We need a new kit for next autumn: a humanoid robot on wheels that a child of eight or so builds at home with a screwdriver, then drives from a phone over Bluetooth. It's for one big toy chain, 50,000 a year. They go through the range with us every year and look at returned kits first. So a cell put in backwards or a lead in the wrong place mustn't break anything, and the arms will get forced by hand. It has to look like a figure standing on two legs and feet, not a cart with a head.

With its arms down it should be 270 mm tall and fit a display tray 240 mm wide and 160 mm deep. Aim for 700 g with cells. It runs on ordinary AA cells (IEC LR6) at 6 V, for an hour and a half of play at about 4 W. On a hard floor it should do 0.25 m/s and turn on the spot. Each hand lifts 20 g with the arm straight out, and it mustn't tip when both do so at once. The two hands together pick up a paper cup 75 mm across. For the boxing and golf games the arms must take up a guard or a grip and keep it; our golf club has a 10 mm shaft.

It's an indoor toy, but a rough life. Trim has to stay on against a 40 N pull. Someone will hold it by the body and shove a foot with 30 N, from any side. It has to pass EN 71-1 and EN IEC 62115. How you build it, and who makes what, is up to you.

**Design reasoning**

## What the games ask for

Driving needs two independent wheels. Picking up a cup needs hands that rise and also close on each other. Boxing and golf need a bent elbow and a turned wrist, but only as settings.

The load cases:
- **Arm straight out:** the grip is 51 + 82 = 133 mm from the shoulder, so 20 g asks 0.026 N m. The arm itself, estimated at 55 g centred 60 mm out, adds 0.032 N m.
- **Foot shoved with 30 N:** the hip is about 135 mm above the sole, which gives 4 N m there.
- **Turning on the spot** with both arms out, when the front of the feet is loaded most.

## Legs that roll, arms that close

| Choice | Taken | Alternative, and why it loses |
|---|---|---|
| Wheels | 68 mm over the tread, on the inner side of each leg | Hidden in a 39 mm high foot, a wheel is about 34 mm: at 87 rpm that is 0.15 m/s |
| Driven arm axes | Swing about a vertical axis, and lift | Lift alone leaves 135 mm between the fists, too far for a 75 mm cup |
| Shoulder drives | One above the other | Side by side, another 27 mm block on each side makes the robot 257 mm wide |
| Elbow | Set by hand, held by friction | Two more servos raise the peak current from 5.4 to 6.7 A, past the 6 A switch |

That makes six motors. With the arms level, each swings in about 13° to close on the cup.

The robot stands on its wheels and on a roller under each toe, 61 mm ahead of the axle. Heel rollers hang 2.5 mm clear of the floor and only catch a backward tilt; the toes rise 4 mm before they touch.

## What each axis needs and gets

| Axis | Needs, N m | Gets, N m |
|---|---|---|
| Wheel, turning on the spot | 0.047 | 0.066 rated, 0.265 stall |
| Lift | 0.058 | 0.08 lasting (estimate), 0.18 stall |
| Swing, squeezing a 10 g cup | 0.02 | 0.08 lasting (estimate), 0.18 stall |
| Elbow, 20 g plus forearm | 0.03 | 0.06 friction |
| Wrist | a club's offset weight | 0.15 friction (estimate) |

**Wheels.** Bought 120:1 gearmotors stand in the shins. Turning drags the toe rollers sideways. They carry an estimated 42% of 8.2 N, so at a friction of 0.3 this takes 0.3 × 3.44 × 61 = 63 N mm. The treads, 45 mm apart, give 0.65 × 4.76 × 22.7 = 70 N mm. That is enough, but close. The soft tread lies in a groove of the rim.

**Shoulders.** Four 9 g servos sit in four identical holders. The next link has a moulded socket for the servo's spline, so there is no separate horn. Four pads on the holder surround the shaft and take the tilt when the arm is knocked.

**Elbows.** A spring pressed 5 mm at 4.8 N/mm bears on the joint's middle disc with 24 N. With two rubbing faces at a radius of 5.2 mm and a friction of 0.25, that holds 0.06 N m. Pushed at the grip, the elbow slips at 0.73 N, which puts only 0.1 N m on a lift servo that stalls at 0.18.

**Wrists.** An O-ring squeezed by a fifth keeps the setting.

## Holding a leg on

Each leg is two half shells round its gearmotor. A separate hip cup joins it to the torso: dowels and two screws at the thigh, and a flange trapped between the torso's halves. The wheel stands 32 mm inboard of the leg's middle plane, so the robot's weight twists the thigh. Pairs of ribs beside the hip's screws carry that into the cup.

## Cells and leads that forgive mistakes

Four AA cells give 6 V. They lie across the back, behind a door with a captive screw. Each plus button sits 0.5 mm behind the bay's lips: a cell's pip, at least 1 mm high, reaches it, and a reversed cell's flat end can't. A reverse-polarity FET and a resettable 3 A fuse follow.

One board is to carry the Bluetooth module, the wheels' bridge and a switched, current-sensed supply for each arm. Battery, speaker, lamp, wheels and servos each have a plug that fits no other kind's header. Servo leads are pushed into slots at the torso's sides, with a loop for the swing. The wheel leads climb the legs and pass through the hip cups.

## Pieces and how they are made

At 50,000 a year the plastic pieces are injection moulded. That asks for even walls, draft, and shells split where the mould can open. Both arms share every piece outboard of the shoulder brackets; leg shells come in mirrored pairs.

| Pieces | Material | Process and shape |
|---|---|---|
| Torso, head and limb shells, hip cups | ABS | Moulded; walls mostly 1.5 to 2 mm, at least 0.6° of draft on the outside |
| Trim, drums, wheels | ABS | Moulded; walls mostly 1.3 mm; two slides form the wheel's groove |
| Servo holders | ABS | Moulded; two slides form the servo's room |
| Swing brackets, elbow discs, rollers | Acetal | Moulded; they slide on their neighbours |
| Treads | TPE | Moulded 2% under the rim's size |
| Chest lens | PC | Moulded |
| Elbow springs | Stainless steel 304 | Coiled, ends closed |
| Board | FR4 | Two layers, parts on one side |
| Servos, gearmotors, contacts, speaker, switch, plugs, O-rings, screws | – | Bought |

Most trim is pressed on by crossed ribs that crush in round sockets, which needs no slide. Ears, crown and toe caps go on across their shells' pull, so they snap; a screw from the front holds each toe cap as well.

## Building it, and opening it again

Cementing, soldering, the wired parts in the torso's back, and the door's threaded insert and captive screw are done at the factory; the child screws, presses and snaps the rest together. The torso's front is the base. Chest trim, head and board go on first, then the finished arms and legs. The leads are plugged in, the back closes on four screws, and the cells and door follow. There are 70 thread-forming screws in three sizes.

To open a leg, the toe cap is unscrewed and prised off, the band behind it slips forward, and four trim pieces are pulled to reach the screws. Their crushed ribs hold less each time; how often they still keep 40 N must be tested, and spare trim supplied if it's too seldom.

## Against the brief

| Target | Verdict |
|---|---|
| 270 mm tall | Met: 268 mm |
| A figure on two legs and feet | Met as drawn: each leg has a knee and a foot 131 mm long, and the wheels stand between the legs |
| 240 × 160 mm tray | Met: 203 × 141 mm, with the upper arms 10° back and the elbows bent 40°, so that the fists clear the knees |
| 700 g | Missed: estimated 798 g, and the changes below add to it. Thinner shells would weaken the legs further: can you accept the extra weight? |
| 6 V, 4 W, 1.5 h | To be tested: takes 4 / 4.8 × 1.5 = 1.25 A h from the cells, at a mean of about 1.2 V each |
| 0.25 m/s | Met at 6 V: 87 / 60 × 0.214 = 0.31 m/s. It falls with the voltage, to 0.25 at about 4.8 V, so used cells are to be tested, and a faster gearbox taken if they fall short |
| Turn on the spot | To be tested: 70 against 63 N mm, less sure on carpet |
| 20 g in each hand | Met at 6 V on the estimated arm mass and lasting torque: 0.058 of 0.08 N m. At 4.8 V only about 0.064 is left, which is to be tested |
| No tipping | Met by estimate: centre of mass 26 mm ahead of the axle, toes at 61 |
| Paper cup | Missed for a usual cup on the robot's own floor: the toes keep it so far ahead that the fists reach down only to about 110 mm. The kit therefore needs a folded card stand, 80 mm high and 75 mm across: would that suit you? On it the rim of an 80 mm cup is at 160 mm, 50 mm above the fists' lowest reach, and the arms close on it; grip to be tested |
| Poses kept, 10 mm club | Met by estimate at the elbow, with twice the load; the wrist is to be tested with a club; the fist's slot is 9.9 mm at the shaft's axis, a light pinch |
| Reversed cell | Met: no contact, its flat end stops 0.5 mm short of the button |
| Misplaced lead | To be tested: no wrong voltage, but the four servo plugs are alike, as are the two wheel plugs, so a swapped servo can be driven too far until the current sensing backs it off; the clutch asked for below must spare its gears |
| Arms forced by hand | Missed: the elbow gives way, but a push on the upper arm, or against the elbow's stop, reaches the servo's gears. A slip clutch must go between each shoulder servo and the link it drives, set between the 0.1 N m that bending the elbow by hand puts on it and the servo's 0.18 stall; it takes room, and a slipped arm has to be set again |
| Trim, 40 N | Missed by estimate at five kinds of trim, whose pegs hold about 50 N each but let go when the edge is pulled: the belly plate at 2 × 50 × 9.5 / 41 = 23 N, a knee cap at 50 × 15.75 / 31.5 = 25 N, a calf panel's lower tip at 50 × (8 + 18.4) / 41 = 32 N, a shin panel at 50 × (15.1 + 13.6) / 38.7 = 37 N and a thigh insert at 50 × (13.2 + 14.1) / 36.2 = 38 N. The belly plate needs a third peg low down, the calf panel a third near its rear end, the shin panel one low in front, the thigh insert one low at the rear, and the knee cap two, one on each side of its middle, in place of its one. Met by estimate at the toe cap, which must come off for service: a snap lets go at 27 N, and even two would free it below 40 N when pulled at the edge, so a screw holds it as well. A pull at the sole's edge puts 40 × 32.8 / 15.3 = 86 N on the screw. Its 3 mm of thread in ABS holds about π × 2.6 × 3 × 20 / 2 = 245 N, and the rib behind it sees about 28 MPa. Met by estimate when new at the heel cap and the foot insert, where a peg holds about 50 N; but the ribs creep, and losing a fifth uses up the heel cap's margin, so aged pegs are to be tested and a third added there if needed. A single peg in the heel cap's middle would let go at 50 × 12.75 / 25.5 = 25 N when pulled at the edge; two, one on each side of the middle, hold 50 N. The foot insert's two upper pegs alone would let go at 2 × 50 × 6.5 / 22.5 = 29 N; with a third, low down, it holds (2 × 50 × 6.5 + 50 × 14) / 22.5 = 60 N. The other pegs and snaps are to be tested |
| Foot, 30 N | Fore and aft to be tested: the hip's dowels see 18 MPa in shear, near the 20 or so that ABS bears, so their bending must be worked out first, and thicker ones drawn if it governs. Sideways missed: about 18 N estimated at the wheel. From thigh to torso the leg must carry at least 30 / 18 = 1.7 times as much, with a margin since the 18 N is estimated, and then be tested; which walls, ribs or screws have to grow is to be worked out, and adds weight |
| Built at home with a screwdriver | To be tested with children, above all pressing in the trim: trim with three pegs, now the foot insert and later also the pieces that get a third, asks the most force, at least about 3 × 50 = 150 N if all go in at once; if that's too much, the kit needs a pressing tool |
| Driven by phone over Bluetooth | Not shown: the model's board has only its headers; circuit, radio and firmware are still to be worked out |
| EN 71-1, EN IEC 62115 | To be tested |

Two more points are open: a lowered arm can meet the leg, so the firmware must move slowly there and back off when the current rises. And an unpowered arm sags: is a guard that lasts only while the robot is on enough for you?

The model that follows shows the robot without the cup's stand, and doesn't contain the changes still asked for in this table. Those for the arms, the trim and the feet, and the circuit, radio and firmware still to be worked out, hold up its release; whether next autumn can be kept has to be worked out with them.

design.py (build123d, millimetres) builds the pieces and their assembly, and ends with product, the parts list, where each made piece names the folder of its shop programs. Its other words: bodies: what moves as one, the first standing still; joins: how the copies of a body hold; joints: a tree, each at 0 in the pose drawn; holds_by: the pair that keeps a setting, or hand, or load; stops: copies that meet at the end of a range; rolls: how it runs on the floor; cables: drawn only; order: each copy with the way it comes from, and how far; show: about six seconds of the product at work; along: threaded on before the wire is fixed; yearly: how many are made in a year; spec: the ratings, loads, sizes and flows of such a product; drives: what moves each axis; tools: tool points with their payload. Part 1 of 3:

FILE: design.py
"""Six-motor kit robot: it rolls on a wheel in each foot, and two servos swing and lift each arm."""

import math
from functools import cache
from statistics import fmean

from build123d import *

# Mouldings are drawn with their pull along z. An outline is a list of corners (x, y, r), anticlockwise, each rounded from r before it.
# A station is (z, outline, r): a loft runs through its stations, from the parting outward, and is rounded at each by r.

FLOW = math.inf  # a rounding that takes all of both its edges


def both(half):
    """An outline from its +x half."""
    return [*half, *((-x, y, r) for x, y, r in reversed(half) if x)]


def oblong(x0, x1, y0, y1, r=0):
    return [(x0, y0, r), (x1, y0, r), (x1, y1, r), (x0, y1, r)]


def shifted(outline, dx, dy):
    return [(x + dx, y + dy, r) for x, y, r in outline]


def pair(x, y):
    return [(x, y), (-x, y)]


# ---------------------------------------------------------------- mouldings and fastenings
WALL, TORSO_WALL, HEAD_WALL, TRIM = 1.5, 1.8, 2, 1.3
DRAFT, SLIGHT, SHUT_OFF = 0.8, 0.6, 3  # degrees: outer walls; bosses, ribs and cored holes; notches where the mould's halves meet
PLAY, TRIM_GAP = 0.2, 0.4
# Trim is pressed on by cross-shaped pegs, which need no slide in the mould: their four ribs are crushed in a round socket, and hold about 50 N a peg
PEG_D, PEG_LENGTH, PEG_RIB, CRUSH, SOCKET_D = 3, 4.5, 1, 0.1, 5.4
# Ears, crown and toe caps go on across the pull of their shells, and snap on with 13 N a snap: two barbed legs bend by 2.1%, pass a slot and catch 0.4 behind its cheeks
# The toe cap, which must come off to open the leg, has ramped catches, and is prised out with 27 N once its screw is undone
SNAP_SLIT, SNAP_LEG, SNAP_WIDTH, SNAP_REACH, SNAP_LENGTH, SNAP_WEB, BARB, CHEEK = 1.6, 1.2, 3, 5.4, 7.3, 1, 0.5, 1.5
SLOT_X, SLOT_Y = SNAP_SLIT / 2 + SNAP_LEG + 0.1, SNAP_WIDTH / 2 + 0.15  # half sizes of the slot
PILOT, BOSS, CLEAR, WELL, WELL_WALL, SPIGOT = 2.05, 5.2, 2.9, 5.6, 1.3, 1  # for 2.6 mm thread-forming screws
SMALL_PILOT, SMALL_BOSS, SMALL_CLEAR = 1.6, 4.4, 2.3  # for 2 mm ones
LINE_WIDTH, LINE_DEPTH = 0.7, 0.2  # panel lines
LIP = 1.5

LEG_X, AXLE_Z, SOLE = 54.5, 34, 4.5
SHOULDER = (57, -35.5, 243)  # the swing and lift axes cross here
ARM_PLANE, UPPER_ARM = 25.5, 51
SIDES = {"left": 1, "right": -1}
POSE = {"left": dict(swing=19, lift=-10, elbow=46, wrist=14), "right": dict(swing=-4.5, lift=20, elbow=50, wrist=-2)}
# From the arm hanging straight; outward and forward count up. From a lift of 30 up, the fist clears the body at every swing and elbow; from 0 up, with the elbow bent 40 or more.
# Lower down it can meet the leg, however the arm is swung: there the firmware moves slowly, and backs off when the arm's current rises
RANGE = dict(swing=(-62, 28), lift=(-30, 130), elbow=(-8, 82))

# ---------------------------------------------------------------- torso: x to the robot's left, y up, z forward
TORSO_SPLIT, TORSO_BACK = 4, -36
TORSO_RIM = both([(17, 117.5, FLOW), (41, 130, FLOW), (44.6, 162, FLOW), (42.6, 200, FLOW), (42.6, 227, FLOW), (27, 238, FLOW)])
TORSO_FRONT = [
    (TORSO_SPLIT, TORSO_RIM, 0),
    (25, both([(15, 120, FLOW), (39, 132.5, FLOW), (44.2, 162, FLOW), (42.2, 200, FLOW), (42.2, 225, FLOW), (25, 236, FLOW)]), FLOW),
    (44, both([(13, 135, FLOW), (34, 144, FLOW), (43, 166, FLOW), (41.6, 199, FLOW), (40.5, 221, FLOW), (23, 226, FLOW)]), FLOW),
    (57, both([(8, 166, FLOW), (19, 169, FLOW), (23, 180, FLOW), (23, 195, FLOW), (21, 205, FLOW), (11, 207, FLOW)]), 7)]
COLLAR, COLLAR_BACK, COLLAR_WALL = both([(32.5, 218, 8), (34, 250, 0)]), 9.5, 1.2
CHEST_Y, CHEST_BOSS, CHEST_FACE = 205.5, 20.5, 62
RING_D, RING_SLEEVE, LENS_D, LAMP_D = 16, 9, 8.2, 5
BAR, BAR_FLOOR, BAR_FACE, BAR_PEGS = [(2, -6.8, 1), (30.5, -6, 5.4), (30.5, 6, 5.4), (2, 6.8, 1)], 46, 57.5, [(16, 0), (25, 0)]
BELLY, BELLY_FLOOR, BELLY_FACE, BELLY_LEAN = both([(8.5, 149.5, FLOW), (16.5, 168, FLOW), (18.5, 190.5, 9)]), 42, 57, 0.17
BELLY_DISH, DISH_FLOOR, BELLY_PEGS = both([(6, 156, FLOW), (9.5, 169.5, 4)]), 50, pair(8, 181)
VENT, VENT_FLOOR, VENT_FLARE = [(22.5, 155, 6), (35.5, 157, FLOW), (37.5, 176, FLOW), (36.5, 190, FLOW), (26, 190, 7)], 36, 5
VENT_PEGS = [(30, 171), (31, 179)]
PIPES = [((33.5, 184.5), (27.5, 177), (23.5, 165), 2.6), ((34.5, 175), (29, 168), (24.5, 157), 2.6), ((34, 167.5), (30.5, 162.5), (27, 155), 1.6), ((33.8, 162.5), (32, 159.5), (30, 155), 1.4)]
CHEST_LINE = [(38, 232), (37.5, 224), (35, 211), (32.5, 201), (30, 198.3), (25, 197), (0, 196.5)]
BELLY_LINES = [[(40.5, 153), (17, 141), (0, 141)], [(35.5, 141), (14.5, 130.5), (0, 130.5)]]
TORSO_SCREWS = [*((at, -1.5) for at in pair(21, 224.5)), *((at, TORSO_SPLIT) for at in pair(12, 128))]  # place, and z where the halves meet
NECK_SCREWS = pair(9, 228)
POD_X, POD_HALF = 42.9, 7.6
LEAD_SLOTS, LEAD_GRIP, RIBBON = {"swing": -2.4, "lift": 1}, 0.85, 3  # heights from the pod's middle; a slot's width, for a ribbon of three 1 mm cores
HIP_Y, HIP_D, HIP_END, HIP_FLANGE, HIP_FLOOR, HIP_SCREW = 140, 27, 26, 3, 2.4, 8.3
KEY_HALF, KEY_LOW, KEY_HIGH, KEY_PLAY = 18, -7, 15, 0.1
KEY_TAPER = KEY_HALF * math.tan(math.radians(SLIGHT))  # as the ribs' draft
HIP_KEY = both([(0, KEY_LOW, 0), (KEY_HALF, KEY_LOW + KEY_TAPER, 1), (KEY_HALF, KEY_HIGH - KEY_TAPER, 1), (0, KEY_HIGH, 0)])
HIP_DOWELS, DOWEL_D, DOWEL_LENGTH = (8.5, -9.5), 4, 3.2  # they clock the thigh within 0.3 degrees, one way up only
HIP_LOCK, HIP_TAB = (21.5, HIP_Y - 8.5), 1  # a screw through a forked tab of this half thickness keeps the leg in the front shell

# four AA cells (IEC LR6) lie across the back
CELL_D, CELL_LENGTH, CELL_PITCH, BAY_Y, BAY_HALF, BAY_FLOOR = 14.3, 50.3, 14.9, 141, 28.15, -19.4
BAY_TOP = BAY_Y + 4 * CELL_PITCH
CELL_Z, CONTACT_SLOT, CONTACT_GAP = BAY_FLOOR - CELL_D / 2, 1, 2.2
BUTTON = 1.7  # the shortest pip of IEC LR6 reaches it between the bay's lips, and the flat end of a reversed cell doesn't
FENCES, FENCE = {1: (0, 1, 3, 4), -1: (0, 2, 4)}, 1.6  # on the left and the right wall: the edges of the rows at which a contact ends
LEAD_HOLES = [(BAY_HALF - 1.6, BAY_Y + row * CELL_PITCH) for row in (0.5, 3.5)]
DOOR_THICK, DOOR_TOP, DOOR_SCREW, DOOR_TABS, TAB_HALF = 1.6, 203.5, (0, 134), (21, -21), 4
DOOR = both([(5, 129.5, 3), (5, 138.5, 1), (31, 138.5, 2), (31, DOOR_TOP, 2)])
DOOR_POCKET = [(x, y - 2 * (y < DOOR_SCREW[1]), r) for x, y, r in DOOR]  # with room for a fingernail
DOOR_SEAT = TORSO_BACK + DOOR_THICK
DOOR_BOSS, DOOR_BOSS_END, RETAINER_ROOM, INSERT_LENGTH = 8.6, DOOR_SEAT + 2.2, 0.6, 5.7  # the screw's head lies flush in this boss
SPEAKER, SPEAKER_D, SPEAKER_SEAT, SPEAKER_HEIGHT = (0, 217), 27, -32, 5
SWITCH_SIZE, KNOB, KNOB_LENGTH, SWITCH_TRAVEL, TAG_PITCH = (12.7, 6.6, 6.4), 3.9, 5.1, 2.4, 4.7  # C&K 1101M2S3 slide switch
SWITCH, SWITCH_SEAT, STRAP_SCREWS, STRAP_THICK = (27, 213), -32.5, pair(9, 0), 1.6

# the board: x to the robot's right, y up, parts toward the back
BOARD_Y, BOARD_Z, BOARD_SIZE, BOARD_RADIUS, BOARD_HOLES = 185, 26, (70, 54, 1.6), 2, [*pair(28, -21), *pair(28, 1)]
SERVO_SOCKETS = {"left swing": (-27, 12), "left lift": (-27, 21), "right swing": (27, 12), "right lift": (27, 21)}
WHEEL_SOCKETS = {"left wheel": (-17, -22), "right wheel": (17, -22)}
# Each kind of lead has a JST plug that fits no other kind's socket: XH with 3 and 2 ways, VH, PH and ZH.
# The header's length, depth and height, and the height over its plug; then the places of its copies
CONNECTORS = {
    "servo": ((9.9, 5.75, 7, 9.8), SERVO_SOCKETS), "wheel": ((7.4, 5.75, 7, 9.8), WHEEL_SOCKETS), "battery": ((9.8, 9.7, 9.7, 16.5), {"battery": (-29, -10)}),
    "speaker": ((5.9, 4.5, 6, 8), {"speaker": (29, -10)}), "lamp": ((4.5, 3.5, 4.5, 5.6), {"lamp": (0, -22)})}
PIN_PITCH = {"servo": 2.5, "wheel": 2.5, "battery": 3.96, "speaker": 2, "lamp": 1.5}
BATTERY_HOLES = [*((at, 1.7) for at in pair(-PIN_PITCH["battery"] / 2, 0.35)), ((-3.48, 3.75), 1.45)]  # for the VH header's two pins and its peg, from its middle

# ---------------------------------------------------------------- head, in the torso's frame
HEAD_SPLIT, HEAD_BACK = 22, COLLAR_BACK + COLLAR_WALL
HEAD_RIM = both([(30.8, 221.5, 7), (27.2, 256, FLOW), (22.5, 267, 9)])
HEAD_FRONT = [
    (HEAD_SPLIT, HEAD_RIM, 0),
    (48, both([(30.2, 222.1, 7), (27, 252.5, FLOW), (22, 261.5, 9)]), 6),
    (61, both([(24, 230, 3), (22.5, 245, FLOW), (19, 253.5, 6)]), 2.5)]
FACE, FACE_FLOOR = both([(22, 215, 0), (18, 245.5, 6)]), 46
VISOR = [(FACE_FLOOR + PLAY, both([(20.8, 222, 0.5), (17.8, 245.3, 5.8)]), 0), (52, both([(20.4, 223.4, 0.5), (17.7, 245.2, 5.7)]), FLOW), (59, both([(19.2, 229.5, 0.5), (17.5, 245, 5.5)]), 1.5)]
VISOR_SCREWS = pair(8, 250)
EYE = [(4.2, 235.8, FLOW), (6, 232.2, FLOW), (13, 234.3, FLOW), (15.6, 238.5, FLOW), (12.5, 240, FLOW)]
EAR, EAR_D, EAR_SEAT, EAR_HEIGHT, EAR_LEAN = (242, 38.5), 28.5, 28, 4, 6  # y and z of its middle
CROWN, CROWN_Z, CROWN_THICK, CROWN_SNAPS = oblong(-13, 13, -9.5, 9.5, 3), 32, 1.8, pair(6, 0)
CROWN_SLOPE = (HEAD_RIM[2][1] - HEAD_FRONT[1][1][2][1]) / (HEAD_FRONT[1][0] - HEAD_SPLIT)
CROWN_Y = HEAD_RIM[2][1] - (CROWN_Z - HEAD_SPLIT) * CROWN_SLOPE
HEAD_SCREWS, HEAD_MEET = pair(17, 249.5), 47

# ---------------------------------------------------------------- leg: x back, y up, z outward from its middle plane
LEG_SPLIT, LEG_MEET, SHIN_FRONT, SHIN_SIDE, THIGH_SIDE = -7, 2.1, 10, 18.5, 10.2  # the halves' seam lies in the shin's panel line
SHIN_RIM = [(-28, 30, 0), (24, 30, 0), (22, 62, FLOW), (-12, 104, 5), (-55, 102, 3), (-57, 73, FLOW)]
SHIN_FLAT = [(-15, 31, 0), (22, 31, 0), (19.5, 62, FLOW), (-11.5, 99, 4), (-43, 97.5, 3), (-43, 74.5, FLOW)]
SHIN_LINE = [(7, 97), (7, 69.5), (6.2, 67.8), (4.5, 67), (-5, 67), (-6.3, 67.8)]  # z and y
THIGH_RIM = [(-52, 96, 2), (-37, 96, 2), (-32, 107, 3), (2, 108, FLOW), (26, 120, FLOW), (26, 148, FLOW), (-2, 158.5, FLOW), (-30, 146.5, FLOW), (-55, 121, 5)]
KNEE, KNEE_D, KNEE_SIDE, KNEE_HUB = (-46.5, 114), 31.5, 12, 15  # two halves with a seam between them
FOOT_FRONT, HEEL = -59, 53
ARCH = [(18, 39.3, 3), (25.5, 24, FLOW), (27.3, 9, 1)]  # half width, height and rounding of the foot's side
SHIN_PANEL = [(-17, 41.3, 5), (18, 43, 7), (17, 62, FLOW), (-13, 96.5, 4), (-40, 95.5, 4), (-40, 75, FLOW)]
SHIN_PEGS, INNER_PEGS = [(-26, 88.5), (5, 55)], [(-28, 88), (-14, 78)]
THIGH_INSERT, THIGH_PEGS = [(-26, 114, 3), (4, 113.5, FLOW), (20.5, 122, FLOW), (20.5, 143, FLOW), (-5, 150, 5), (-30, 129, 4)], [(-19, 121), (5, 140)]
FOOT_INSERT, FOOT_INSERT_X, FOOT_INSERT_SEAT, FOOT_PEGS = both([(20, 9.5, 5), (15, 32, 7)]), -7, 20, [*pair(8, 25.5), (0, 18)]
HEEL_CAP, HEEL_CAP_D, HEEL_BOSS, HEEL_CAP_SEAT, HEEL_PEGS, TRIM_FACE = (35, 26.5), 25.5, 28, 31.5, pair(3.5, 0), 37.5
STRUT_TOP, STRUT_FOOT, STRUT_SIDE, STRUT_EYE = (13, 127), (42, 31.5), 6.8, 9
STRUT_LENGTH = math.dist(STRUT_TOP, STRUT_FOOT)
CLEVIS, DAMPER = oblong(-5, 6, -35, -6.5, 2), oblong(-5, 5, 6.5 - STRUT_LENGTH, -62, 2)
LEG_SCREWS = [(STRUT_TOP, LEG_MEET), ((-15, 132), LEG_MEET), ((-33, 81), -5.5), ((-17, 17), -5.5), (STRUT_FOOT, LEG_MEET)]  # under the trim
SEAM_PEGS = [(-29, 110.5), (-41, 130)]  # at both walls above the knee: they keep the halves from sliding on each other when the leg is pushed sideways
THIGH_RIB, THIGH_RIB_TOP, THIGH_RIB_PITCH, THIGH_RIB_ROUND = 1, 0.5, 4.6, 0.6  # a pair of ribs crosses the thigh at each of the hip's screws, and carries that push into the hip
# The robot stands on its wheels and toe rollers. The heel's only catch a tilt: the toes climb 4 mm before they touch
ROLLERS, ROLLER_D, ROLLER_HALF, ROLLER_AXLE = {"toe": (-61, 8), "heel": (36, 10.5)}, 16, 5.5, 3
NOSE, NOSE_SIDE = shifted([(-3.2, -3, 2.6), (3, -3, 0), (3, 7, 0), (-3.2, 3, 2)], *ROLLERS["toe"]), 10  # the lugs that carry the toe roller, under the toe cap
TOE_SNAPS, TOE_SCREW, BAND_DEPTH = [(0, 31.5)], (0, 22.5), 6.5
TOE = [(0, both([(26.5, SOLE + 0.5, 2), (24.5, 22, FLOW), (16.5, 37.8, 3)]), 0),
       (9, both([(25.5, SOLE + 0.7, 2), (23.2, 21, FLOW), (15, 37, 3)]), FLOW),
       (17.5, both([(15, SOLE + 1.2, 2), (14, 15, FLOW), (11, 25, 3)]), 2.5)]

# wheel and drum: z toward the robot's middle
DRUM_D, DRUM_SEAT, DRUM_OPENING, DRUM_PEGS = 66, 18, 40, pair(24, -3)
WHEEL_BACK, RIM_D, TREAD_WIDTH, WHEEL_FACE, HUB_D, DOME = 29.6, 64, 4.4, 6.5, 9, 18.5
RIM_LIP, DRUM_GAP = 1, 1.2  # the tread lies in a groove between the wheel's flange and a lip, which clears the drum when the loaded wheel leans on its shaft
DRUM_DEPTH = WHEEL_BACK - RIM_LIP - DRUM_GAP - DRUM_SEAT
TREAD_STRETCH = 0.7  # a soft tread, moulded 2% under its rim, gives the wheel its grip
LOBE, LOBES, LOBE_RING = both([(0.9, 5.5, 0), (11, 31, 0)]), 6, (7.2, 30.1)
# TT gearmotor, 120:1: 130 motor, shaft 5.4 with flats 3.7 apart and a hole for a 2 mm screw, two holes 17.5 apart
GEARBOX_HALF, GEARBOX_WIDTH, GEARBOX_END, GEARBOX_HOLES, GEARBOX_TILT, SHAFT_D, SHAFT_FLATS, SHAFT_LENGTH = 9.4, 22.4, -11.3, pair(8.75, 20.3), 25, 5.4, 3.7, 9

# ---------------------------------------------------------------- SG90 servo, 23 x 12.2 x 29.8 over its spline: z along its output from its underside, y to its far end
SERVO_HALF, SERVO_NEAR, SERVO_FAR, SERVO_BODY, SERVO_TOWER = 6.1, -6, 17, 22.2, 26.2
SERVO_EAR, EAR_THICK, EAR_REACH, EAR_HOLES = 15.9, 2.5, 4.5, [(0, -8.5), (0, 19.5)]
# Its spline (4.8 mm, 20 teeth) goes straight into a socket moulded in the next link, so no horn is used
SPLINE_D, SPLINE_ROOT, SPLINE_TEETH, SPLINE_TOP, SPLINE_GRIP, SPLINE_BOSS, SPLINE_CLAMP = 4.8, 4.3, 20, 29.8, 3.2, 7.6, 3  # the last is the wall under the screw
LEAD_STUB, LEAD_HEIGHT, SERVO_SHIFT = 1, 2, 0.6  # going in, the servo is held off toward its near end until its lead has passed the far ledge
SWING_SERVO_Z, LIFT_SERVO_Z = -44.2, -18.4  # their undersides, from the shoulder point
# its holder: y along the servo's output, z forward
HOLDER_HALF, HOLDER_CORE, HOLDER_LOW, HOLDER_HIGH, HOLDER_FLANGE = 13.5, 8, 6.7, 25.2, 1.6
HOLDER_FRONT, HOLDER_SPLIT, HOLDER_REAR, HOLDER_WEB, HOLDER_SCREW, HOLDER_SEAT, LUG = 12.5, 4.7, -23.5, 12.9, (10.6, 12.7), -3.4, 2
HOLDER_WINDOW, HOLDER_CLIP = (19, 21.4), 13
# The elbow passes a bevel at its lower rear edge when the arm is swung out and back. The lower flange ends where it starts, and the corners inside are rounded
HOLDER_BEVEL, HOLDER_ROUND = (7.5, 3.8), 4.5
# Four pads round the spline stand under the swing bracket's disc and inside the upper arm's sleeve, and take the tilt of a knock off the shaft
PAD_D, PAD_TOP, PAD_SPAN, THRUST_GAP = 20.1, 28, (3.2, 6.8), 0.15

# ---------------------------------------------------------------- arm: y up the limb, z outward
UPPER_INSIDE, UPPER_OUTSIDE = 19.2, 40
EYE_HALF, EYE_TONGUE = 2, 7  # half sizes of the eye's tongue, which bears 26 N sideways at the grip
UPPER_SPLIT, UPPER_MEET, SPLINE_SEAT = ARM_PLANE - EYE_HALF - 0.05, ARM_PLANE + EYE_HALF + SPIGOT + 0.05, LIFT_SERVO_Z + SPLINE_TOP
UPPER_RIM = both([(8, -45, 2), (22, -15, FLOW), (22, 8, FLOW), (12, 16.5, 5)])
UPPER_SHELL = [
    (UPPER_SPLIT, UPPER_RIM, 0),
    (35, both([(7.5, -44.5, 2), (21, -16, FLOW), (20.5, 6.5, FLOW), (11, 13.8, 5)]), FLOW),
    (UPPER_OUTSIDE, both([(6.5, -36, 2), (16, -16, FLOW), (16, 2, FLOW), (8.5, 8.5, 5)]), 2)]
UPPER_FIELD, UPPER_RELIEF = [(UPPER_SPLIT, 6.3), (29, 6), (34, 0), (34.5, -17), (32, -20), (UPPER_SPLIT, -21)], 0.3  # z and y; raised, where a line would be undercut
SLEEVE_GAP = 0.25  # the sleeve's end stays clear of the lift holder when the spline's screw is tight
SLEEVE_D, SLEEVE_END, EYE_SCREW = 23.6, LIFT_SERVO_Z + HOLDER_HIGH + SLEEVE_GAP, (0, -27)
UPPER_SCREWS = [*pair(6, -2), EYE_SCREW]  # under the insert
SHOULDER_INSERT, SHOULDER_PEGS = both([(5.5, -33, 4), (13, -17, FLOW), (13, 0.5, FLOW), (8.5, 5.5, 4)]), pair(6.5, -14)
ELBOW_D, ELBOW_SIDE, ELBOW_HUB, TONGUE_HALF, TONGUE_THICK, EYE_HUB = 23, 11.5, 14, 5, 3.4, 15
FOREARM, FOREARM_SIDE, FOREARM_MEET = 54.5, 17, TONGUE_THICK + SPIGOT + 0.05
FOREARM_RIM = both([(10.5, -FOREARM, 2), (19, -38, FLOW), (19, -20, FLOW), (8, -6, 2)])
FOREARM_SHELL = [
    (0, FOREARM_RIM, 0),
    (11, both([(9.8, 0.15 - FOREARM, 2), (16.5, -37, FLOW), (16.5, -20.5, FLOW), (7.2, -6.4, 2)]), 3),
    (FOREARM_SIDE, both([(5.5, -44, 2), (11, -33, FLOW), (11, -22, FLOW), (5.5, -12.5, 2)]), 2)]
FOREARM_SCREWS, FOREARM_CAP, FOREARM_PEGS = [(0, -20.5), (0, -33.5)], both([(5, -39.5, FLOW), (10, -27, FLOW), (5, -15, FLOW)]), pair(5.6, -27)
WRIST_D, WRIST_RING = 12.3, -47.5
# A spring of 4.8 N/mm presses the elbow's eye on a collar with 24 N. The friction, 0.06 N m, is twice what forearm and payload ask,
# and the elbow gives before the lift servo is forced: posing it by the fist puts 0.1 N m on a servo that stalls at 0.18
SPRING_WIRE, SPRING_D, SPRING_COILS, SPRING_FREE, SPRING_FITTED = 1.2, 12, 3, 13.2, ELBOW_SIDE - TRIM - EYE_HALF
ELBOW_POST, ELBOW_COLLAR = 8.2, (11.6, 8.8)  # the spring's guide; the collar's outside and bore
WRIST_RING_BORE, WRIST_CORD = 10, 1.5  # an O-ring, squeezed by a fifth, gives the wrist 0.15 N m of friction
FIST_ROOT, KNUCKLES, FIST_HALF, FIST_SIDE, FINGER = -66.5, -96.5, 15.3, 15, 7.2  # two hollow halves with a seam between them
GRIP, GRIP_FLOOR, GRIP_ROUND, FIST_SCREW = (-86.8, -77), -3, 3.2, (0, -73.4)  # the slot takes a 10 mm club shaft


# ---------------------------------------------------------------- lofts and plain features
def flipped(outline):
    return [(-x, y, r) for x, y, r in reversed(outline)]


def inward(outline):
    """The inward normals of the edges before and after each corner."""
    normals = [Vector(a[1] - b[1], b[0] - a[0]).normalized() for a, b in zip(outline, outline[1:] + outline[:1])]
    return list(zip(normals[-1:] + normals[:-1], normals))


def inset(outline, by):
    """The outline drawn in by one distance, or by a pair of them at each corner."""
    out = []
    for k, ((x, y, r), (m, n)) in enumerate(zip(outline, inward(outline))):
        a, b = by[k] if isinstance(by, list) else (by, by)
        sine, cosine = m.cross(n).Z, m.dot(n)
        move = (m + n) * ((a + b) / 2 / (1 + cosine)) + (m - n) * ((a - b) / 2 / max(1 - cosine, 0.4))
        out.append((x + move.X, y + move.Y, r and max(r - min(a, b) * sine / (1 + cosine), min(r, 0.3))))
    return out


def spans(points, radii, lengths):
    """Straights (two points) and curves (three) along a polygon; it is closed if it has as many lengths as points. The last rounding may run into a point of radius None."""
    count, cuts, out = len(points), [], []
    for k, length in enumerate(lengths):
        p, q, r, s = points[k], points[(k + 1) % count], radii[k], radii[(k + 1) % count]
        r, s = (FLOW, 0) if s is None else (r, s)
        a, b = min(r / length, 0.45), min(s / length, 0.45)
        a, b = (0.5, 0.5) if r == s == FLOW else (1 - b, b) if r == FLOW else (a, 1 - a) if s == FLOW else (a, b)
        cuts.append((p + (q - p) * a, q + (p - q) * b, FLOW not in (r, s)))
    for k, (start, end, straight) in enumerate(cuts):
        out += [[cuts[k - 1][1], points[k], start]] * bool(radii[k]) + [[start, end]] * straight
    return out


def ring(z, outline):
    points = [Vector(x, y, z) for x, y, _ in outline]
    return spans(points, [r for *_, r in outline], [(q - p).length for p, q in zip(points, points[1:] + points[:1])])


def rim(curves):
    return Wire([Edge.make_bezier(*c) if len(c) > 2 else Edge.make_line(*c) for c in curves])


def slopes(a, b):
    """How far each edge leans in from station a to station b, at each corner, in radians."""
    return [[math.atan2(n.dot(Vector(q[0] - p[0], q[1] - p[1])), abs(b[0] - a[0])) for n in pair] for p, q, pair in zip(a[1], b[1], inward(a[1]))]


def hollowed(stations, wall):
    """The stations of the surface that lies one wall inside. It runs past the first station, which is the open side."""
    way, out = math.copysign(1, stations[-1][0] - stations[0][0]), []
    leans = [slopes(a, b) for a, b in zip(stations, stations[1:])]
    for k, (z, outline, r) in enumerate(stations):
        before, after = leans[max(k - 1, 0)], leans[min(k, len(leans) - 1)]
        mean = [[((a + b) / 2, (b - a) / 2) for a, b in zip(p, q)] for p, q in zip(before, after)]
        rise = -abs(wall) / 2 if k == 0 else -wall if k == len(leans) else -wall * fmean(math.sin(a) / math.cos(d) for p in mean for a, d in p)
        full = (0.6 if r == FLOW else 1)
        by = [tuple((wall / math.cos(d * full) + rise * math.sin(a)) / math.cos(a) for a, d in p) for p in mean]
        out.append((z + way * rise, inset(outline, by), r and max(r - wall * 0.6, min(r, 0.4))))
    return out


def patch(net):
    if len(net) == len(net[0]) == 2:
        (a, b), (d, c) = net
        if abs((b - a).cross(d - a).normalized().dot(c - a)) < 1e-8:
            return Face(Wire.make_polygon([a, b, c, d]))
    return Face.make_bezier_surface([list(row) for row in net])


def body(stations, wall=0, lean=0, about=0):
    """A solid lofted through stations, from its parting outward; with wall, the room inside. lean tilts its far face about y = about."""
    z0, z1 = stations[0][0], stations[-1][0]
    stations = hollowed(stations, wall) if wall else stations
    z, outline, edge = stations[-1]
    levels = [(z, outline) for z, outline, _ in stations] + [(z, inset(outline, edge))] * bool(edge)
    rings = [[[p + Vector(0, 0, lean * (p.Y - about) * (p.Z - z0) / (z1 - z0)) for p in curve] for curve in ring(*level)] for level in levels]
    steps = [fmean((q[0] - p[0]).length for p, q in zip(a, b)) for a, b in zip(rings, rings[1:])]
    radii = [0, *(r for *_, r in stations[1:])] + [None] * bool(edge)
    faces = [Face(rim(rings[0])), Face(rim(rings[-1]))]
    for curves in zip(*rings):
        faces += [patch(net) for net in zip(*(spans(column, radii, steps) for column in zip(*curves)))]
    return Solid(Shell(faces))


def slab(outline, tip, root, draft=DRAFT):
    """A drafted prism: the outline at z = tip, wider toward z = root."""
    return body([(root, inset(outline, -abs(root - tip) * math.tan(math.radians(draft))), 0), (tip, outline, 0)])


def post(at, d, tip, root, draft=DRAFT):
    """A round boss or hole at (x, y): d across at z = tip, wider toward z = root."""
    base, height = Plane((*at, tip), z_dir=(0, 0, root - tip)), abs(root - tip)
    return Solid.make_cone(d / 2, d / 2 + height * math.tan(math.radians(draft)), height, base) if draft else Solid.make_cylinder(d / 2, height, base)


def pin(at, d, z0, z1):
    return post(at, d, z0, z1, 0)


def block(x0, x1, y0, y1, z0, z1):
    return Solid.make_box(abs(x1 - x0), abs(y1 - y0), abs(z1 - z0), Plane((min(x0, x1), min(y0, y1), min(z0, z1))))


def turned(profile, at=(0, 0)):
    """A solid of revolution about z from its (radius, z) corners."""
    return Solid.revolve(Face(Wire.make_polygon([(r, 0, z) for r, z in profile])), 360, Axis.Z).moved(Location((*at, 0)))


def pillow(outline, z0, z1, bevel, edge=1.2, skirt=0.35):
    """Stations of a trim cap: a drafted skirt, then a bevel up to its face."""
    return [(z0, outline, 0), (z0 + (z1 - z0) * skirt, inset(outline, abs(z1 - z0) * skirt * 0.04), edge), (z1, inset(outline, bevel), edge)]


def hole(at, d, mouth, end):
    """A cored hole, d across at its mouth."""
    return post(at, d - 2 * abs(end - mouth) * math.tan(math.radians(SLIGHT)), end, mouth, SLIGHT)


def boss(at, tip, root, d=BOSS, pilot=PILOT, slender=5.5):
    """A screw boss, cored as deep as its pin bears."""
    depth = min(abs(root - tip), slender * pilot)
    return post(at, d, tip, root, SLIGHT).cut(hole(at, pilot, tip, tip + math.copysign(depth, root - tip)))


def well(at, seat, mouth, skin=0):
    """The sunk way to a screw's head; with skin (0 to 1), so far into the wall round it."""
    return post(at, WELL + 2 * WELL_WALL * skin, seat - math.copysign((WALL + SPIGOT) * skin, mouth - seat), mouth, 0.6)


def well_holes(at, meet, way):
    """The screw's hole through the floor of a well, and the register for the other half's boss."""
    return [pin(at, CLEAR, meet - way, meet + way * (WALL + 0.1)), pin(at, BOSS + 0.3, meet - way * (SPIGOT + 0.1), meet)]


def pocket(outline, floor, mouth, wall=0, draft=1):
    """A recess for trim; with wall, the bulge that it makes inside."""
    return slab(inset(outline, -TRIM_GAP - wall), floor - math.copysign(wall, mouth - floor), mouth, draft)


def snap_place(at, seat, turn=0, way=-1):
    """The frame of a snap or peg: it enters along -z, and a snap's barbs point along x."""
    return Pos(*at, seat) * Rot(0, 0, turn) * (Rot() if way < 0 else Rot(180, 0, 0))


def snap_taper(reach=SNAP_WIDTH / 2):
    """The room of a snap, which narrows toward its tip; with reach, drawn out to one side."""
    outline = oblong(-SLOT_X - 1.5, SLOT_X + 1.5, -SNAP_WIDTH / 2, reach)
    return body([(0, outline, 0), (-SNAP_LENGTH, inset(outline, 0.1), 0)])


def across_y(profile, half):
    return Solid.extrude(Face(Wire.make_polygon([(x, -half, z) for x, z in profile])), (0, 2 * half, 0))


def snaps(spots, seat, turn=0, ramped=False):
    """The two legs of each snap, with a lead-in of 25 degrees and a catch that is square, or ramped at 45."""
    slit, leg = SNAP_SLIT / 2, SNAP_SLIT / 2 + SNAP_LEG
    catch = [(leg + BARB, -SNAP_REACH - 0.42), (leg, 0.08 - SNAP_REACH)] if ramped else [(leg + BARB, -SNAP_REACH - 0.15), (leg, -SNAP_REACH - 0.15)]
    profile = [(slit, 0), (slit, -SNAP_LENGTH), (leg - 0.1, -SNAP_LENGTH), (leg + BARB, -SNAP_REACH - 0.65), *catch, (leg, -0.3), (leg + 0.3, 0)]
    legs = [across_y([(s * x, z) for x, z in profile], SNAP_WIDTH) & snap_taper() for s in (1, -1)]
    return [snap_place(at, seat, turn) * leg for at in spots for leg in legs]


def snap_posts(spots, seat, top, turn=0):
    """The two ribs on which the legs stand inside a hollow piece of trim. A web joins them, so that only the legs bend."""
    ribs = [slab(o, 0, top - seat, SLIGHT) for o in handed(oblong(SNAP_SLIT / 2, SLOT_X + BARB, -SNAP_WIDTH / 2, SNAP_WIDTH / 2))]
    web = slab(oblong(-SLOT_X, SLOT_X, -SNAP_WEB / 2, SNAP_WEB / 2), 0, top - seat, SLIGHT)
    return [snap_place(at, seat, turn) * web.fuse(*ribs) for at in spots]


@cache
def peg(height):
    """Two crossed ribs with a lead-in of 25 degrees. They rise by height above the seat, to the inside of a hollow cap."""
    with BuildPart() as part:
        for turn in (0, 90):
            with BuildSketch(Plane.XY.offset(-PEG_LENGTH)):
                SlotOverall(PEG_D + 2 * CRUSH, PEG_RIB, rotation=turn)
            extrude(amount=PEG_LENGTH + height, taper=-SLIGHT)
        add(post((0, 0), PEG_D - 0.8, -PEG_LENGTH, height + 0.1, 25), mode=Mode.INTERSECT)
    return part.part.solid()


def pegs(spots, seat, height=0):
    return [Pos(*at, seat) * peg(height) for at in spots]


def socket(at, face, way=-1):
    """The tube behind a peg's hole, and the hole with its chamfer. Peg and hole have the same draft."""
    place, radius = snap_place(at, face, 0, way), lambda z: PEG_D / 2 + (z + PEG_LENGTH) * math.tan(math.radians(SLIGHT))
    bore = [(radius(z), z) for z in (-PEG_LENGTH - 0.2, -0.3)]
    return place * post((0, 0), SOCKET_D, -PEG_LENGTH, -0.5, SLIGHT), place * turned([(0, -PEG_LENGTH - 0.2), *bore, (radius(0) + 0.3, 0), (radius(0) + 0.3, 0.3), (0, 0.3)])


def cheeks(place, length):
    """The two ribs behind which a snap catches. It comes through a side wall along -x of place, and they run along the pull."""
    return [place * slab(oblong(-SNAP_REACH, 1, *sorted((s * (SLOT_X - 0.02), s * (SLOT_X + CHEEK)))), -2.5, length, SLIGHT) for s in (1, -1)]


def handed(outline):
    return outline, flipped(outline)


def groove(points, plane, start, end, floor):
    """A panel line: the points, drawn on a plane, swept from start to end as far as the floor solid."""
    line = [(x, y, 0) for x, y in points]
    normals = [Vector(a[1] - b[1], b[0] - a[0]).normalized() for a, b in zip(line, line[1:])]
    mitres = [(m + n) * (LINE_WIDTH / 2 / (1 + m.dot(n))) for m, n in zip(normals[:1] + normals, normals + normals[-1:])]
    edge = [Vector(p) - m for p, m in zip(line, mitres)] + [Vector(p) + m for p, m in zip(line, mitres)][::-1]
    return (plane * Solid.extrude(Face(Wire.make_polygon([p + Vector(0, 0, start) for p in edge])), (0, 0, end - start))).cut(floor)


def cap(stations, spots, recess=(), **lean):
    """A hollow piece of trim, with its pegs. recess: a sunk field and the bulge behind it."""
    seat, top = stations[0][0], stations[-1][0]
    with BuildPart() as part:
        add(body(stations, **lean))
        add(body(stations, TRIM, **lean).cut(*pegs(spots, seat, top + 3 - seat), *recess[1:]), mode=Mode.SUBTRACT)
        if recess:
            add(recess[0], mode=Mode.SUBTRACT)
        add(pegs(spots, seat))
    return part.part


def lip(outline, split, wall):
    """The tongue on a rear shell, and the rebate for it in the front one."""
    tongue = slab(inset(outline, wall / 2 + 0.05), split + LIP, split - 0.3).cut(slab(inset(outline, wall + 0.05), split - 1, split + LIP + 1, SLIGHT))
    return tongue, slab(inset(outline, wall / 2 - 0.08), split + LIP + 0.15, split - 1)


def mirrored(part, about=Plane.XY):
    with BuildPart() as other:
        add(mirror(part, about, mode=Mode.PRIVATE))
    return other.part


ALONG_X, ALONG_Y = Plane.YZ, Plane((0, 0, 0), x_dir=(0, 0, 1), z_dir=(0, 1, 0))  # sketch planes (y, z) and (z, x)
SIDE_VIEW = Plane((0, 0, 0), x_dir=(0, 0, 1), z_dir=(-1, 0, 0))  # sketch plane (z, y)


# ---------------------------------------------------------------- torso
# A form is a shell's outer body (skin 0), the room inside it (skin 1), or a surface between the two.
TORSO_REAR = [(TORSO_SPLIT, TORSO_RIM, 0), (-28, inset(TORSO_RIM, 0.7), 6), (TORSO_BACK, inset(TORSO_RIM, 2), 3)]
POD_Y = SHOULDER[2] + SWING_SERVO_Z + (HOLDER_LOW + HOLDER_HIGH) / 2
POD_FACE, POD_END = HOLDER_SEAT - SHOULDER[1], SHOULDER[0] - HOLDER_CORE - 0.15
LEAD_Z = TORSO_SPLIT + LIP + 0.3 + RIBBON / 2
POD_SCREW = (SHOULDER[0] - HOLDER_SCREW[0], SHOULDER[2] + SWING_SERVO_Z + HOLDER_SCREW[1])


POD_ROOM = oblong(POD_X, POD_END + 0.5, POD_Y - POD_HALF + 1.9, POD_Y + POD_HALF - 2.9)


def pod_rooms(grow=0, draft=SLIGHT):
    """Inside of the lugs that slide into the swing holders"""
    return [slab(o, POD_FACE - LUG + grow, TORSO_SPLIT - 0.6, draft) for o in handed(inset(POD_ROOM, -grow))]


def lead_notches():
    """Each servo's ribbon is pushed edgewise into a slot that squeezes it by 10 to 15%, and lies beyond the reach of the back's tongue"""
    slots = [oblong(POD_X - 5, POD_X + 1, POD_Y + y - LEAD_GRIP / 2, POD_Y + y + LEAD_GRIP / 2) for y in LEAD_SLOTS.values()]
    return [slab(o, LEAD_Z + RIBBON / 2, TORSO_SPLIT - 0.6, SLIGHT) for slot in slots for o in handed(slot)]


def torso_front_form(skin=0):
    wall = TORSO_WALL * skin
    chest = lambda grow: post((0, CHEST_Y), CHEST_BOSS + 2 * grow, CHEST_FACE + min(grow, 0), BAR_FLOOR - 4, 3)
    with BuildPart() as form:
        add(body(TORSO_FRONT, wall))
        add([pocket(o, BAR_FLOOR, 70, wall * 0.75) for o in handed(shifted(BAR, 0, CHEST_Y))], mode=Mode.SUBTRACT)
        add(chest(-wall))
        add(pocket(COLLAR, COLLAR_BACK, 70, wall * 0.8), mode=Mode.SUBTRACT)
        add(pocket(BELLY, BELLY_FLOOR, 70, wall * 0.75), mode=Mode.SUBTRACT)
        add([pocket(o, VENT_FLOOR, 62, wall * 0.75, VENT_FLARE) for o in handed(VENT)], mode=Mode.SUBTRACT)
    return form.part


def hip_openings():
    return [ALONG_X * pin((HIP_Y, TORSO_SPLIT), HIP_D + 0.3, s * (HIP_END - 0.1), s * 50) for s in (1, -1)]


def hip_ribs(root):
    """The pocket for each hip's flange: a plate outside it, a rib above and one below it, and a return inside it"""
    face, low, high = HIP_END + HIP_FLANGE + 0.3, HIP_Y + KEY_LOW - KEY_PLAY, HIP_Y + KEY_HIGH + KEY_PLAY
    plates = [oblong(face, face + 1.2, 110, high + 1.2), oblong(HIP_END + 0.4, face + 1, low - 1.2, low), oblong(HIP_END - 1, face + 1, high, high + 1.2), oblong(HIP_END - 1.5, HIP_END - 0.3, high - 3.5, high + 1.2)]
    return [slab(o, TORSO_SPLIT, root, SLIGHT) for plate in plates for o in handed(plate)]


TORSO_SOCKETS = [*((at, BAR_FLOOR) for x, y in BAR_PEGS for at in pair(x, CHEST_Y + y)), *((at, BELLY_FLOOR) for at in BELLY_PEGS), *((at, VENT_FLOOR) for spot in VENT_PEGS for at in pair(*spot))]


def make_torso_front():
    trim = [socket(*seat) for seat in TORSO_SOCKETS]
    ribs, hips = hip_ribs(55), hip_openings()
    bosses = [boss(at, meet, 40 if at[1] < HIP_Y else COLLAR_BACK) for at, meet in TORSO_SCREWS] + [boss((x, BOARD_Y + y), BOARD_Z, VENT_FLOOR) for x, y in BOARD_HOLES]
    bosses += [boss(at, TORSO_SPLIT + HIP_TAB + 0.05, 40, slender=9) for at in pair(*HIP_LOCK)]
    lines = body(TORSO_FRONT, 1.5 * LINE_DEPTH)
    with BuildPart() as part:
        add(torso_front_form())
        add([slab(o, POD_FACE, TORSO_SPLIT, SLIGHT) for o in handed(oblong(POD_X - 6, POD_END, POD_Y - POD_HALF, POD_Y + POD_HALF))])
        add(torso_front_form(1).cut(*ribs, *bosses, *(b for b, _ in trim), post((0, CHEST_Y), RING_SLEEVE + 3, CHEST_FACE - 4, CHEST_FACE)), mode=Mode.SUBTRACT)
        add([*pod_rooms(), *lead_notches()], mode=Mode.SUBTRACT)
        add(lip(TORSO_RIM, TORSO_SPLIT, TORSO_WALL)[1].cut(slab(inset(TORSO_RIM, TORSO_WALL + 0.3), 0, 8)), mode=Mode.SUBTRACT)
        add([boss(at, meet, TORSO_SPLIT + 1) for at, meet in TORSO_SCREWS if meet < TORSO_SPLIT])
        add([*hips, *(h for _, h in trim), pin((0, CHEST_Y), RING_SLEEVE + PLAY, CHEST_FACE - 5, CHEST_FACE + 1)], mode=Mode.SUBTRACT)
        add([pin(at, CLEAR, COLLAR_BACK - 3, COLLAR_BACK + 1) for at in NECK_SCREWS], mode=Mode.SUBTRACT)
        add([pin(at, SMALL_CLEAR, POD_FACE - 3, POD_FACE + 1) for at in pair(*POD_SCREW)], mode=Mode.SUBTRACT)
        for half, start in ((CHEST_LINE, TORSO_SPLIT + 3), *((line, 18) for line in BELLY_LINES)):
            points = [*half[:-1], *((-x, y) for x, y in half[-2::-1])]
            add(groove(points, Plane.XY, start, 60, lines).cut(post((0, CHEST_Y), CHEST_BOSS + 2.5, CHEST_FACE, BAR_FLOOR)), mode=Mode.SUBTRACT)
    return part.part


def torso_back_form(skin=0):
    wall = TORSO_WALL * skin
    with BuildPart() as form:
        add(body(TORSO_REAR, wall))
        add(slab(inset(DOOR_POCKET, -PLAY - wall * 0.8), DOOR_SEAT + wall * 0.9, TORSO_BACK - 2, 2), mode=Mode.SUBTRACT)
        add(slab(inset(oblong(-BAY_HALF, BAY_HALF, BAY_Y, BAY_TOP), -wall * 0.8), BAY_FLOOR + wall * 0.9, TORSO_BACK - 2, SLIGHT), mode=Mode.SUBTRACT)
        add([post(at, WELL + 2 * WELL_WALL * skin, meet - WALL * (1 - skin), TORSO_BACK - 2, SLIGHT) for at, meet in TORSO_SCREWS], mode=Mode.SUBTRACT)
        add(post(DOOR_SCREW, DOOR_BOSS + 0.6 + wall * 1.4, DOOR_BOSS_END + wall, TORSO_BACK - 1, 2), mode=Mode.SUBTRACT)
    return form.part


def tab_ways():
    """Where the door's tabs hook under the back wall: the part outside the door's edge, and the part inside it."""
    edge = DOOR_TOP + PLAY
    return [(block(x - TAB_HALF - 0.3, x + TAB_HALF + 0.3, edge - 0.4, edge + 3.2, TORSO_BACK + TORSO_WALL, DOOR_SEAT + 4),
             slab(oblong(x - TAB_HALF - 0.3, x + TAB_HALF + 0.3, BAY_TOP - 0.5, edge - 0.2), DOOR_SEAT + 3.4, TORSO_BACK - 1, SHUT_OFF)) for x in DOOR_TABS]

def make_torso_back():
    ribs, hips = hip_ribs(TORSO_BACK), hip_openings()
    seat = post(SPEAKER, SPEAKER_D + 3, SPEAKER_SEAT + 3, TORSO_BACK).cut(
        pin(SPEAKER, SPEAKER_D + 0.4, SPEAKER_SEAT, 0), pin(SPEAKER, SPEAKER_D - 3, TORSO_BACK, 0), block(-20, 20, 0, DOOR_TOP + 3, TORSO_BACK, 0))
    room = shifted(oblong(-SWITCH_SIZE[0] / 2, SWITCH_SIZE[0] / 2, -SWITCH_SIZE[1] / 2, SWITCH_SIZE[1] / 2), *SWITCH)
    switch = [boss((SWITCH[0] + x, SWITCH[1]), SWITCH_SEAT + SWITCH_SIZE[2], TORSO_BACK, SMALL_BOSS, SMALL_PILOT) for x, _ in STRAP_SCREWS]
    switch += [slab(inset(room, -1.6), SWITCH_SEAT + 2, TORSO_BACK).cut(slab(inset(room, -PLAY), SWITCH_SEAT, 0), slab(inset(room, 1), TORSO_BACK, 0))]
    insert = DOOR_BOSS_END + RETAINER_ROOM
    with BuildPart() as part:
        add(torso_back_form())
        add(torso_back_form(1).cut(*ribs, seat, *switch, post(DOOR_SCREW, 8, insert + INSERT_LENGTH + 1, DOOR_SEAT)), mode=Mode.SUBTRACT)
        add(lip(TORSO_RIM, TORSO_SPLIT, TORSO_WALL)[0])
        # cradles between the cells, the lips behind which the contacts sit, and the fences that give each contact a pocket of its own
        lips = BAY_HALF - CONTACT_SLOT
        for y in (BAY_Y + k * CELL_PITCH for k in range(5)):
            add([slab(o, CELL_Z - 3, BAY_FLOOR + 0.5, SLIGHT) for o in handed(oblong(lips - 1.2, lips - 0.1, max(y - 2.7, BAY_Y - 0.5), min(y + 2.7, BAY_TOP + 0.5)))])
            if BAY_Y < y < BAY_TOP:
                add(slab(oblong(0.5 - lips, lips - 0.5, y - 0.6, y + 0.6), BAY_FLOOR - 3, BAY_FLOOR + 0.5))
        for s, rows in FENCES.items():
            span = sorted((s * (lips - 1), s * (BAY_HALF + 0.5)))
            add([slab(oblong(*span, y - FENCE / 2, y + FENCE / 2), CELL_Z - CELL_D / 2, BAY_FLOOR + 0.5, SLIGHT) for y in (BAY_Y + k * CELL_PITCH for k in rows)])
        add([*hips, *(way for tab in tab_ways() for way in tab)], mode=Mode.SUBTRACT)
        add([pin(at, CLEAR, meet - WALL - 0.1, meet + 0.1) for at, meet in TORSO_SCREWS], mode=Mode.SUBTRACT)
        add([pin(at, 2.6, BAY_FLOOR - 0.1, BAY_FLOOR + 2) for at in LEAD_HOLES], mode=Mode.SUBTRACT)
        add([pin(DOOR_SCREW, 4, DOOR_SEAT, insert + INSERT_LENGTH + 2), pin(DOOR_SCREW, 6.4, DOOR_SEAT, insert)], mode=Mode.SUBTRACT)  # for an M3 heat-set insert
        with BuildSketch(Plane.XY.offset(TORSO_BACK - 1)):
            with Locations(SPEAKER):
                Circle(1)
                with PolarLocations(4.5, 6):
                    Circle(1)
                with PolarLocations(9, 12):
                    Circle(1)
            with Locations(SWITCH):
                Rectangle(KNOB + SWITCH_TRAVEL + 1.2, KNOB + 0.6)
        extrude(amount=TORSO_WALL + 1.5, mode=Mode.SUBTRACT)
    return part.part


def make_battery_door():
    hook = TORSO_BACK + TORSO_WALL + 0.15
    with BuildPart() as part:
        add(slab(DOOR, TORSO_BACK, DOOR_SEAT))
        for x in DOOR_TABS:
            add(block(x - TAB_HALF, x + TAB_HALF, DOOR_TOP - 1.8, DOOR_TOP, DOOR_SEAT - 0.5, hook + 1.4))
            add(block(x - TAB_HALF, x + TAB_HALF, DOOR_TOP, DOOR_TOP + 2.5, hook, hook + 1.4))
        add(post(DOOR_SCREW, DOOR_BOSS, DOOR_BOSS_END, DOOR_SEAT - 0.5))
        add([pin(DOOR_SCREW, 3.4, TORSO_BACK, DOOR_BOSS_END + 1), post(DOOR_SCREW, 6.1, DOOR_BOSS_END - 1.4, TORSO_BACK - 1)], mode=Mode.SUBTRACT)
    return part.part


def make_switch_strap():
    """It holds the switch in its seat; the tags pass its window"""
    with BuildPart() as part:
        with BuildSketch():
            SlotCenterToCenter(2 * STRAP_SCREWS[0][0], SWITCH_SIZE[1] + 1)
            Rectangle(2 * TAG_PITCH + 1.6, 3, mode=Mode.SUBTRACT)
            with Locations(*STRAP_SCREWS):
                Circle(SMALL_CLEAR / 2, mode=Mode.SUBTRACT)
        extrude(amount=STRAP_THICK)
    return part.part


def make_collar():
    with BuildPart() as part:
        add(slab(COLLAR, COLLAR_BACK, 60, 1))
        add(slab(inset(COLLAR, COLLAR_WALL), COLLAR_BACK + COLLAR_WALL, 61, 1), mode=Mode.SUBTRACT)
        add(body(TORSO_FRONT, 0.3), mode=Mode.INTERSECT)
        add([pin(at, CLEAR, COLLAR_BACK - 1, COLLAR_BACK + 2) for at in NECK_SCREWS], mode=Mode.SUBTRACT)
    return part.part


BAR_SHELL = [(BAR_FLOOR, BAR, 0), (51.5, inset(BAR, 0.15), 2), (BAR_FACE, [(2.5, -3.6, 1), (24, -3, 2.4), (24, 3, 2.4), (2.5, 3.6, 1)], 2)]


def bar_notch(wall=0):
    return post((0, 0), CHEST_BOSS + 2.3 + 2 * wall, BAR_FLOOR - 2, CHEST_FACE, SLIGHT)


def make_chest_bar():
    """One of the two wings beside the chest lamp."""
    return cap(BAR_SHELL, BAR_PEGS, (bar_notch(), bar_notch(1.2)))


def make_chest_ring():
    r, lens, lamp, sleeve = RING_D / 2, LENS_D / 2 + 0.1, LAMP_D / 2 + 0.1, RING_SLEEVE / 2
    with BuildPart() as part:
        with BuildSketch(Plane.XZ):
            Polygon((lamp, -2.5), (lamp + 0.1, -5), (sleeve - 0.4, -5), (sleeve, -2.8), (sleeve, 0), (r, 0), (r - 0.1, 1.4), (r - 0.7, 2), (r - 1.3, 2), (r - 1.4, 3.8), (r - 2.2, 4.8),
                    (lens + 0.4, 4.8), (lens, 4.4), (lens, 3), (lamp + 0.6, 3), (lamp + 0.5, 0.2), (lamp, 0), align=None)
        revolve(axis=Axis.Z)
    return part.part


def make_chest_lens():
    with BuildPart() as part:
        Cylinder(LENS_D / 2, 2.4, align=(Align.CENTER, Align.CENTER, Align.MIN))
        fillet(part.edges().sort_by(Axis.Z)[-1], 0.8)
        chamfer(part.edges().sort_by(Axis.Z)[0], 0.3)
        add(block(-3, 3, -LENS_D, 0.3 - LENS_D / 2, -1, 3), mode=Mode.SUBTRACT)  # a flat for the gate
    return part.part


BELLY_SHELL, BELLY_TILT = pillow(BELLY, BELLY_FLOOR, BELLY_FACE, 2.2, skirt=0.8), dict(lean=BELLY_LEAN, about=170)


def belly_dish(wall=0):
    return slab(inset(BELLY_DISH, -wall), DISH_FLOOR - wall, 65, 2)


def make_belly_plate():
    return cap(BELLY_SHELL, BELLY_PEGS, (belly_dish(), belly_dish(TRIM)), **BELLY_TILT)


@cache
def make_vent_left():
    """A panel with four half-round pipes, each with a ball at its upper end."""
    face = VENT_FLOOR + TRIM
    with BuildPart() as part:
        for start, middle, end, r in PIPES:
            path = Edge.make_three_point_arc(*((x, y, face - 0.3) for x, y in (start, middle, end)))
            add(Solid.sweep(Face(Wire.make_circle(r, Plane(path @ 0, z_dir=path % 0))), Wire([path])))
            with Locations(path @ 0):
                Sphere(r + 0.6, rotation=(0, 90, 0))
        add(slab(inset(VENT, 0.6), face + 5, face - 0.2, 2), mode=Mode.INTERSECT)
        add(slab(inset(VENT, 0.3), face, VENT_FLOOR))
        add(pegs(VENT_PEGS, VENT_FLOOR))
    return part.part


def make_vent_right():
    return mirrored(make_vent_left(), Plane.YZ)


HIP_LENGTH = LEG_X - THIGH_SIDE - HIP_END


def make_hip():
    """A cup that is dowelled and screwed to the thigh; its flange is trapped in the torso. z runs from the thigh into the torso."""
    lock, r = (HIP_LOCK[1] - HIP_Y, HIP_LENGTH + HIP_END - HIP_LOCK[0]), DOWEL_D / 2
    with BuildPart() as part:
        add(hole((0, 0), HIP_D, HIP_LENGTH, 0))
        add(slab(HIP_KEY, HIP_LENGTH - HIP_FLANGE, HIP_LENGTH))
        add(hole((0, 0), HIP_D - 2 * WALL, HIP_LENGTH, HIP_FLOOR), mode=Mode.SUBTRACT)
        add(slab(oblong(-HIP_TAB, HIP_TAB, lock[0] - 3.7, lock[0] + 3.5), lock[1] + 3, HIP_FLOOR - 0.5, SLIGHT))
        with BuildSketch(ALONG_X), Locations((lock[0], lock[1] + 2)):
            SlotCenterToCenter(4, CLEAR, rotation=90)
        extrude(amount=2 * HIP_TAB, both=True, mode=Mode.SUBTRACT)
        add([turned([(0, 0), (0, -DOWEL_LENGTH), (r - 0.5, -DOWEL_LENGTH), (r - 0.05, 0.45 - DOWEL_LENGTH), (r - 0.02, 0)], (0, y)) for y in HIP_DOWELS])
        with BuildSketch():
            Circle(4.5)  # the motor's lead and plug pass here
            with Locations(*pair(HIP_SCREW, 0)):
                Circle(CLEAR / 2)
        extrude(amount=HIP_FLOOR, mode=Mode.SUBTRACT)
    return part.part


def make_board():
    with BuildPart() as part:
        with BuildSketch():
            RectangleRounded(*BOARD_SIZE[:2], BOARD_RADIUS)
            with Locations(*BOARD_HOLES):
                Circle(1.5, mode=Mode.SUBTRACT)
            for at, d in BATTERY_HOLES:
                with Locations(CONNECTORS["battery"][1]["battery"]), Locations(at):
                    Circle(d / 2, mode=Mode.SUBTRACT)
        extrude(amount=BOARD_SIZE[2])
    return part.part


# ---------------------------------------------------------------- head
HEAD_REAR = [(HEAD_SPLIT, HEAD_RIM, 0), (17, inset(HEAD_RIM, 0.3), 3), (HEAD_BACK, inset(HEAD_RIM, 2.5), 1.5)]


EAR_PLACES = [Plane((s * EAR_SEAT, *EAR), x_dir=(0, 0, -s), z_dir=(s, 0, 0)).location for s in (1, -1)]  # y up, z outward
EAR_TILT, CROWN_TILT = Rot(-EAR_LEAN, 0, 0), Rot(math.degrees(math.atan(CROWN_SLOPE)), 0, 0)


def crown_holes():
    return [block(x - half, x + half, CROWN_Y - depth, 300, CROWN_Z - SLOT_Y - 0.45, CROWN_Z + SLOT_Y + 0.05) for x, _ in CROWN_SNAPS for half, depth in ((SLOT_X, 2.6), (SLOT_X + 0.3, 0.7))]


def ear_hole():
    return block(-SLOT_Y, SLOT_Y, -SLOT_X - 0.2, SLOT_X + 0.2, -2.2, 1)


def face_opening():
    return slab(inset(FACE, 0.1), FACE_FLOOR, 65, 3)


def make_head_front():
    ribs = [rib for s in (1, -1) for rib in cheeks(Pos(s * EAR_SEAT, *EAR) * Rot(0, 0, 90 - s * (90 - EAR_LEAN)), 25)]
    ribs += [rib for x, _ in CROWN_SNAPS for rib in cheeks(Pos(x, CROWN_Y, CROWN_Z) * CROWN_TILT * Rot(0, 0, 90), 32)]
    bosses = [boss(at, HEAD_MEET, 62) for at in HEAD_SCREWS] + [boss(at, FACE_FLOOR + PLAY + TRIM, 62) for at in VISOR_SCREWS]
    ears = [cut for place in EAR_PLACES for cut in (place * EAR_TILT * pin((0, 0), EAR_D + 0.3, 0, 10), place * ear_hole())]
    with BuildPart() as part:
        add(body(HEAD_FRONT))
        add(body(HEAD_FRONT, HEAD_WALL).cut(*ribs, *bosses), mode=Mode.SUBTRACT)
        add(lip(HEAD_RIM, HEAD_SPLIT, HEAD_WALL)[1], mode=Mode.SUBTRACT)
        add([face_opening(), *ears, *crown_holes()], mode=Mode.SUBTRACT)
    return part.part


def head_wells(skin=0):
    return [post(at, WELL + 2 * WELL_WALL * skin, HEAD_MEET - WALL * (1 - skin), HEAD_BACK - 1 + skin * 1.5, SLIGHT) for at in HEAD_SCREWS]


def make_head_back():
    with BuildPart() as part:
        add(body(HEAD_REAR))
        add(body(HEAD_REAR, HEAD_WALL), mode=Mode.SUBTRACT)
        add([lip(HEAD_RIM, HEAD_SPLIT, HEAD_WALL)[0], *head_wells(1), *(post(at, BOSS, HEAD_BACK + 6.5, HEAD_BACK + 1) for at in NECK_SCREWS)])
        add([*head_wells(), *(pin(at, CLEAR, HEAD_MEET - 2, HEAD_MEET + 1) for at in HEAD_SCREWS)], mode=Mode.SUBTRACT)
        add([pin(at, PILOT, HEAD_BACK - 1, HEAD_BACK + 7) for at in NECK_SCREWS], mode=Mode.SUBTRACT)
    return part.part
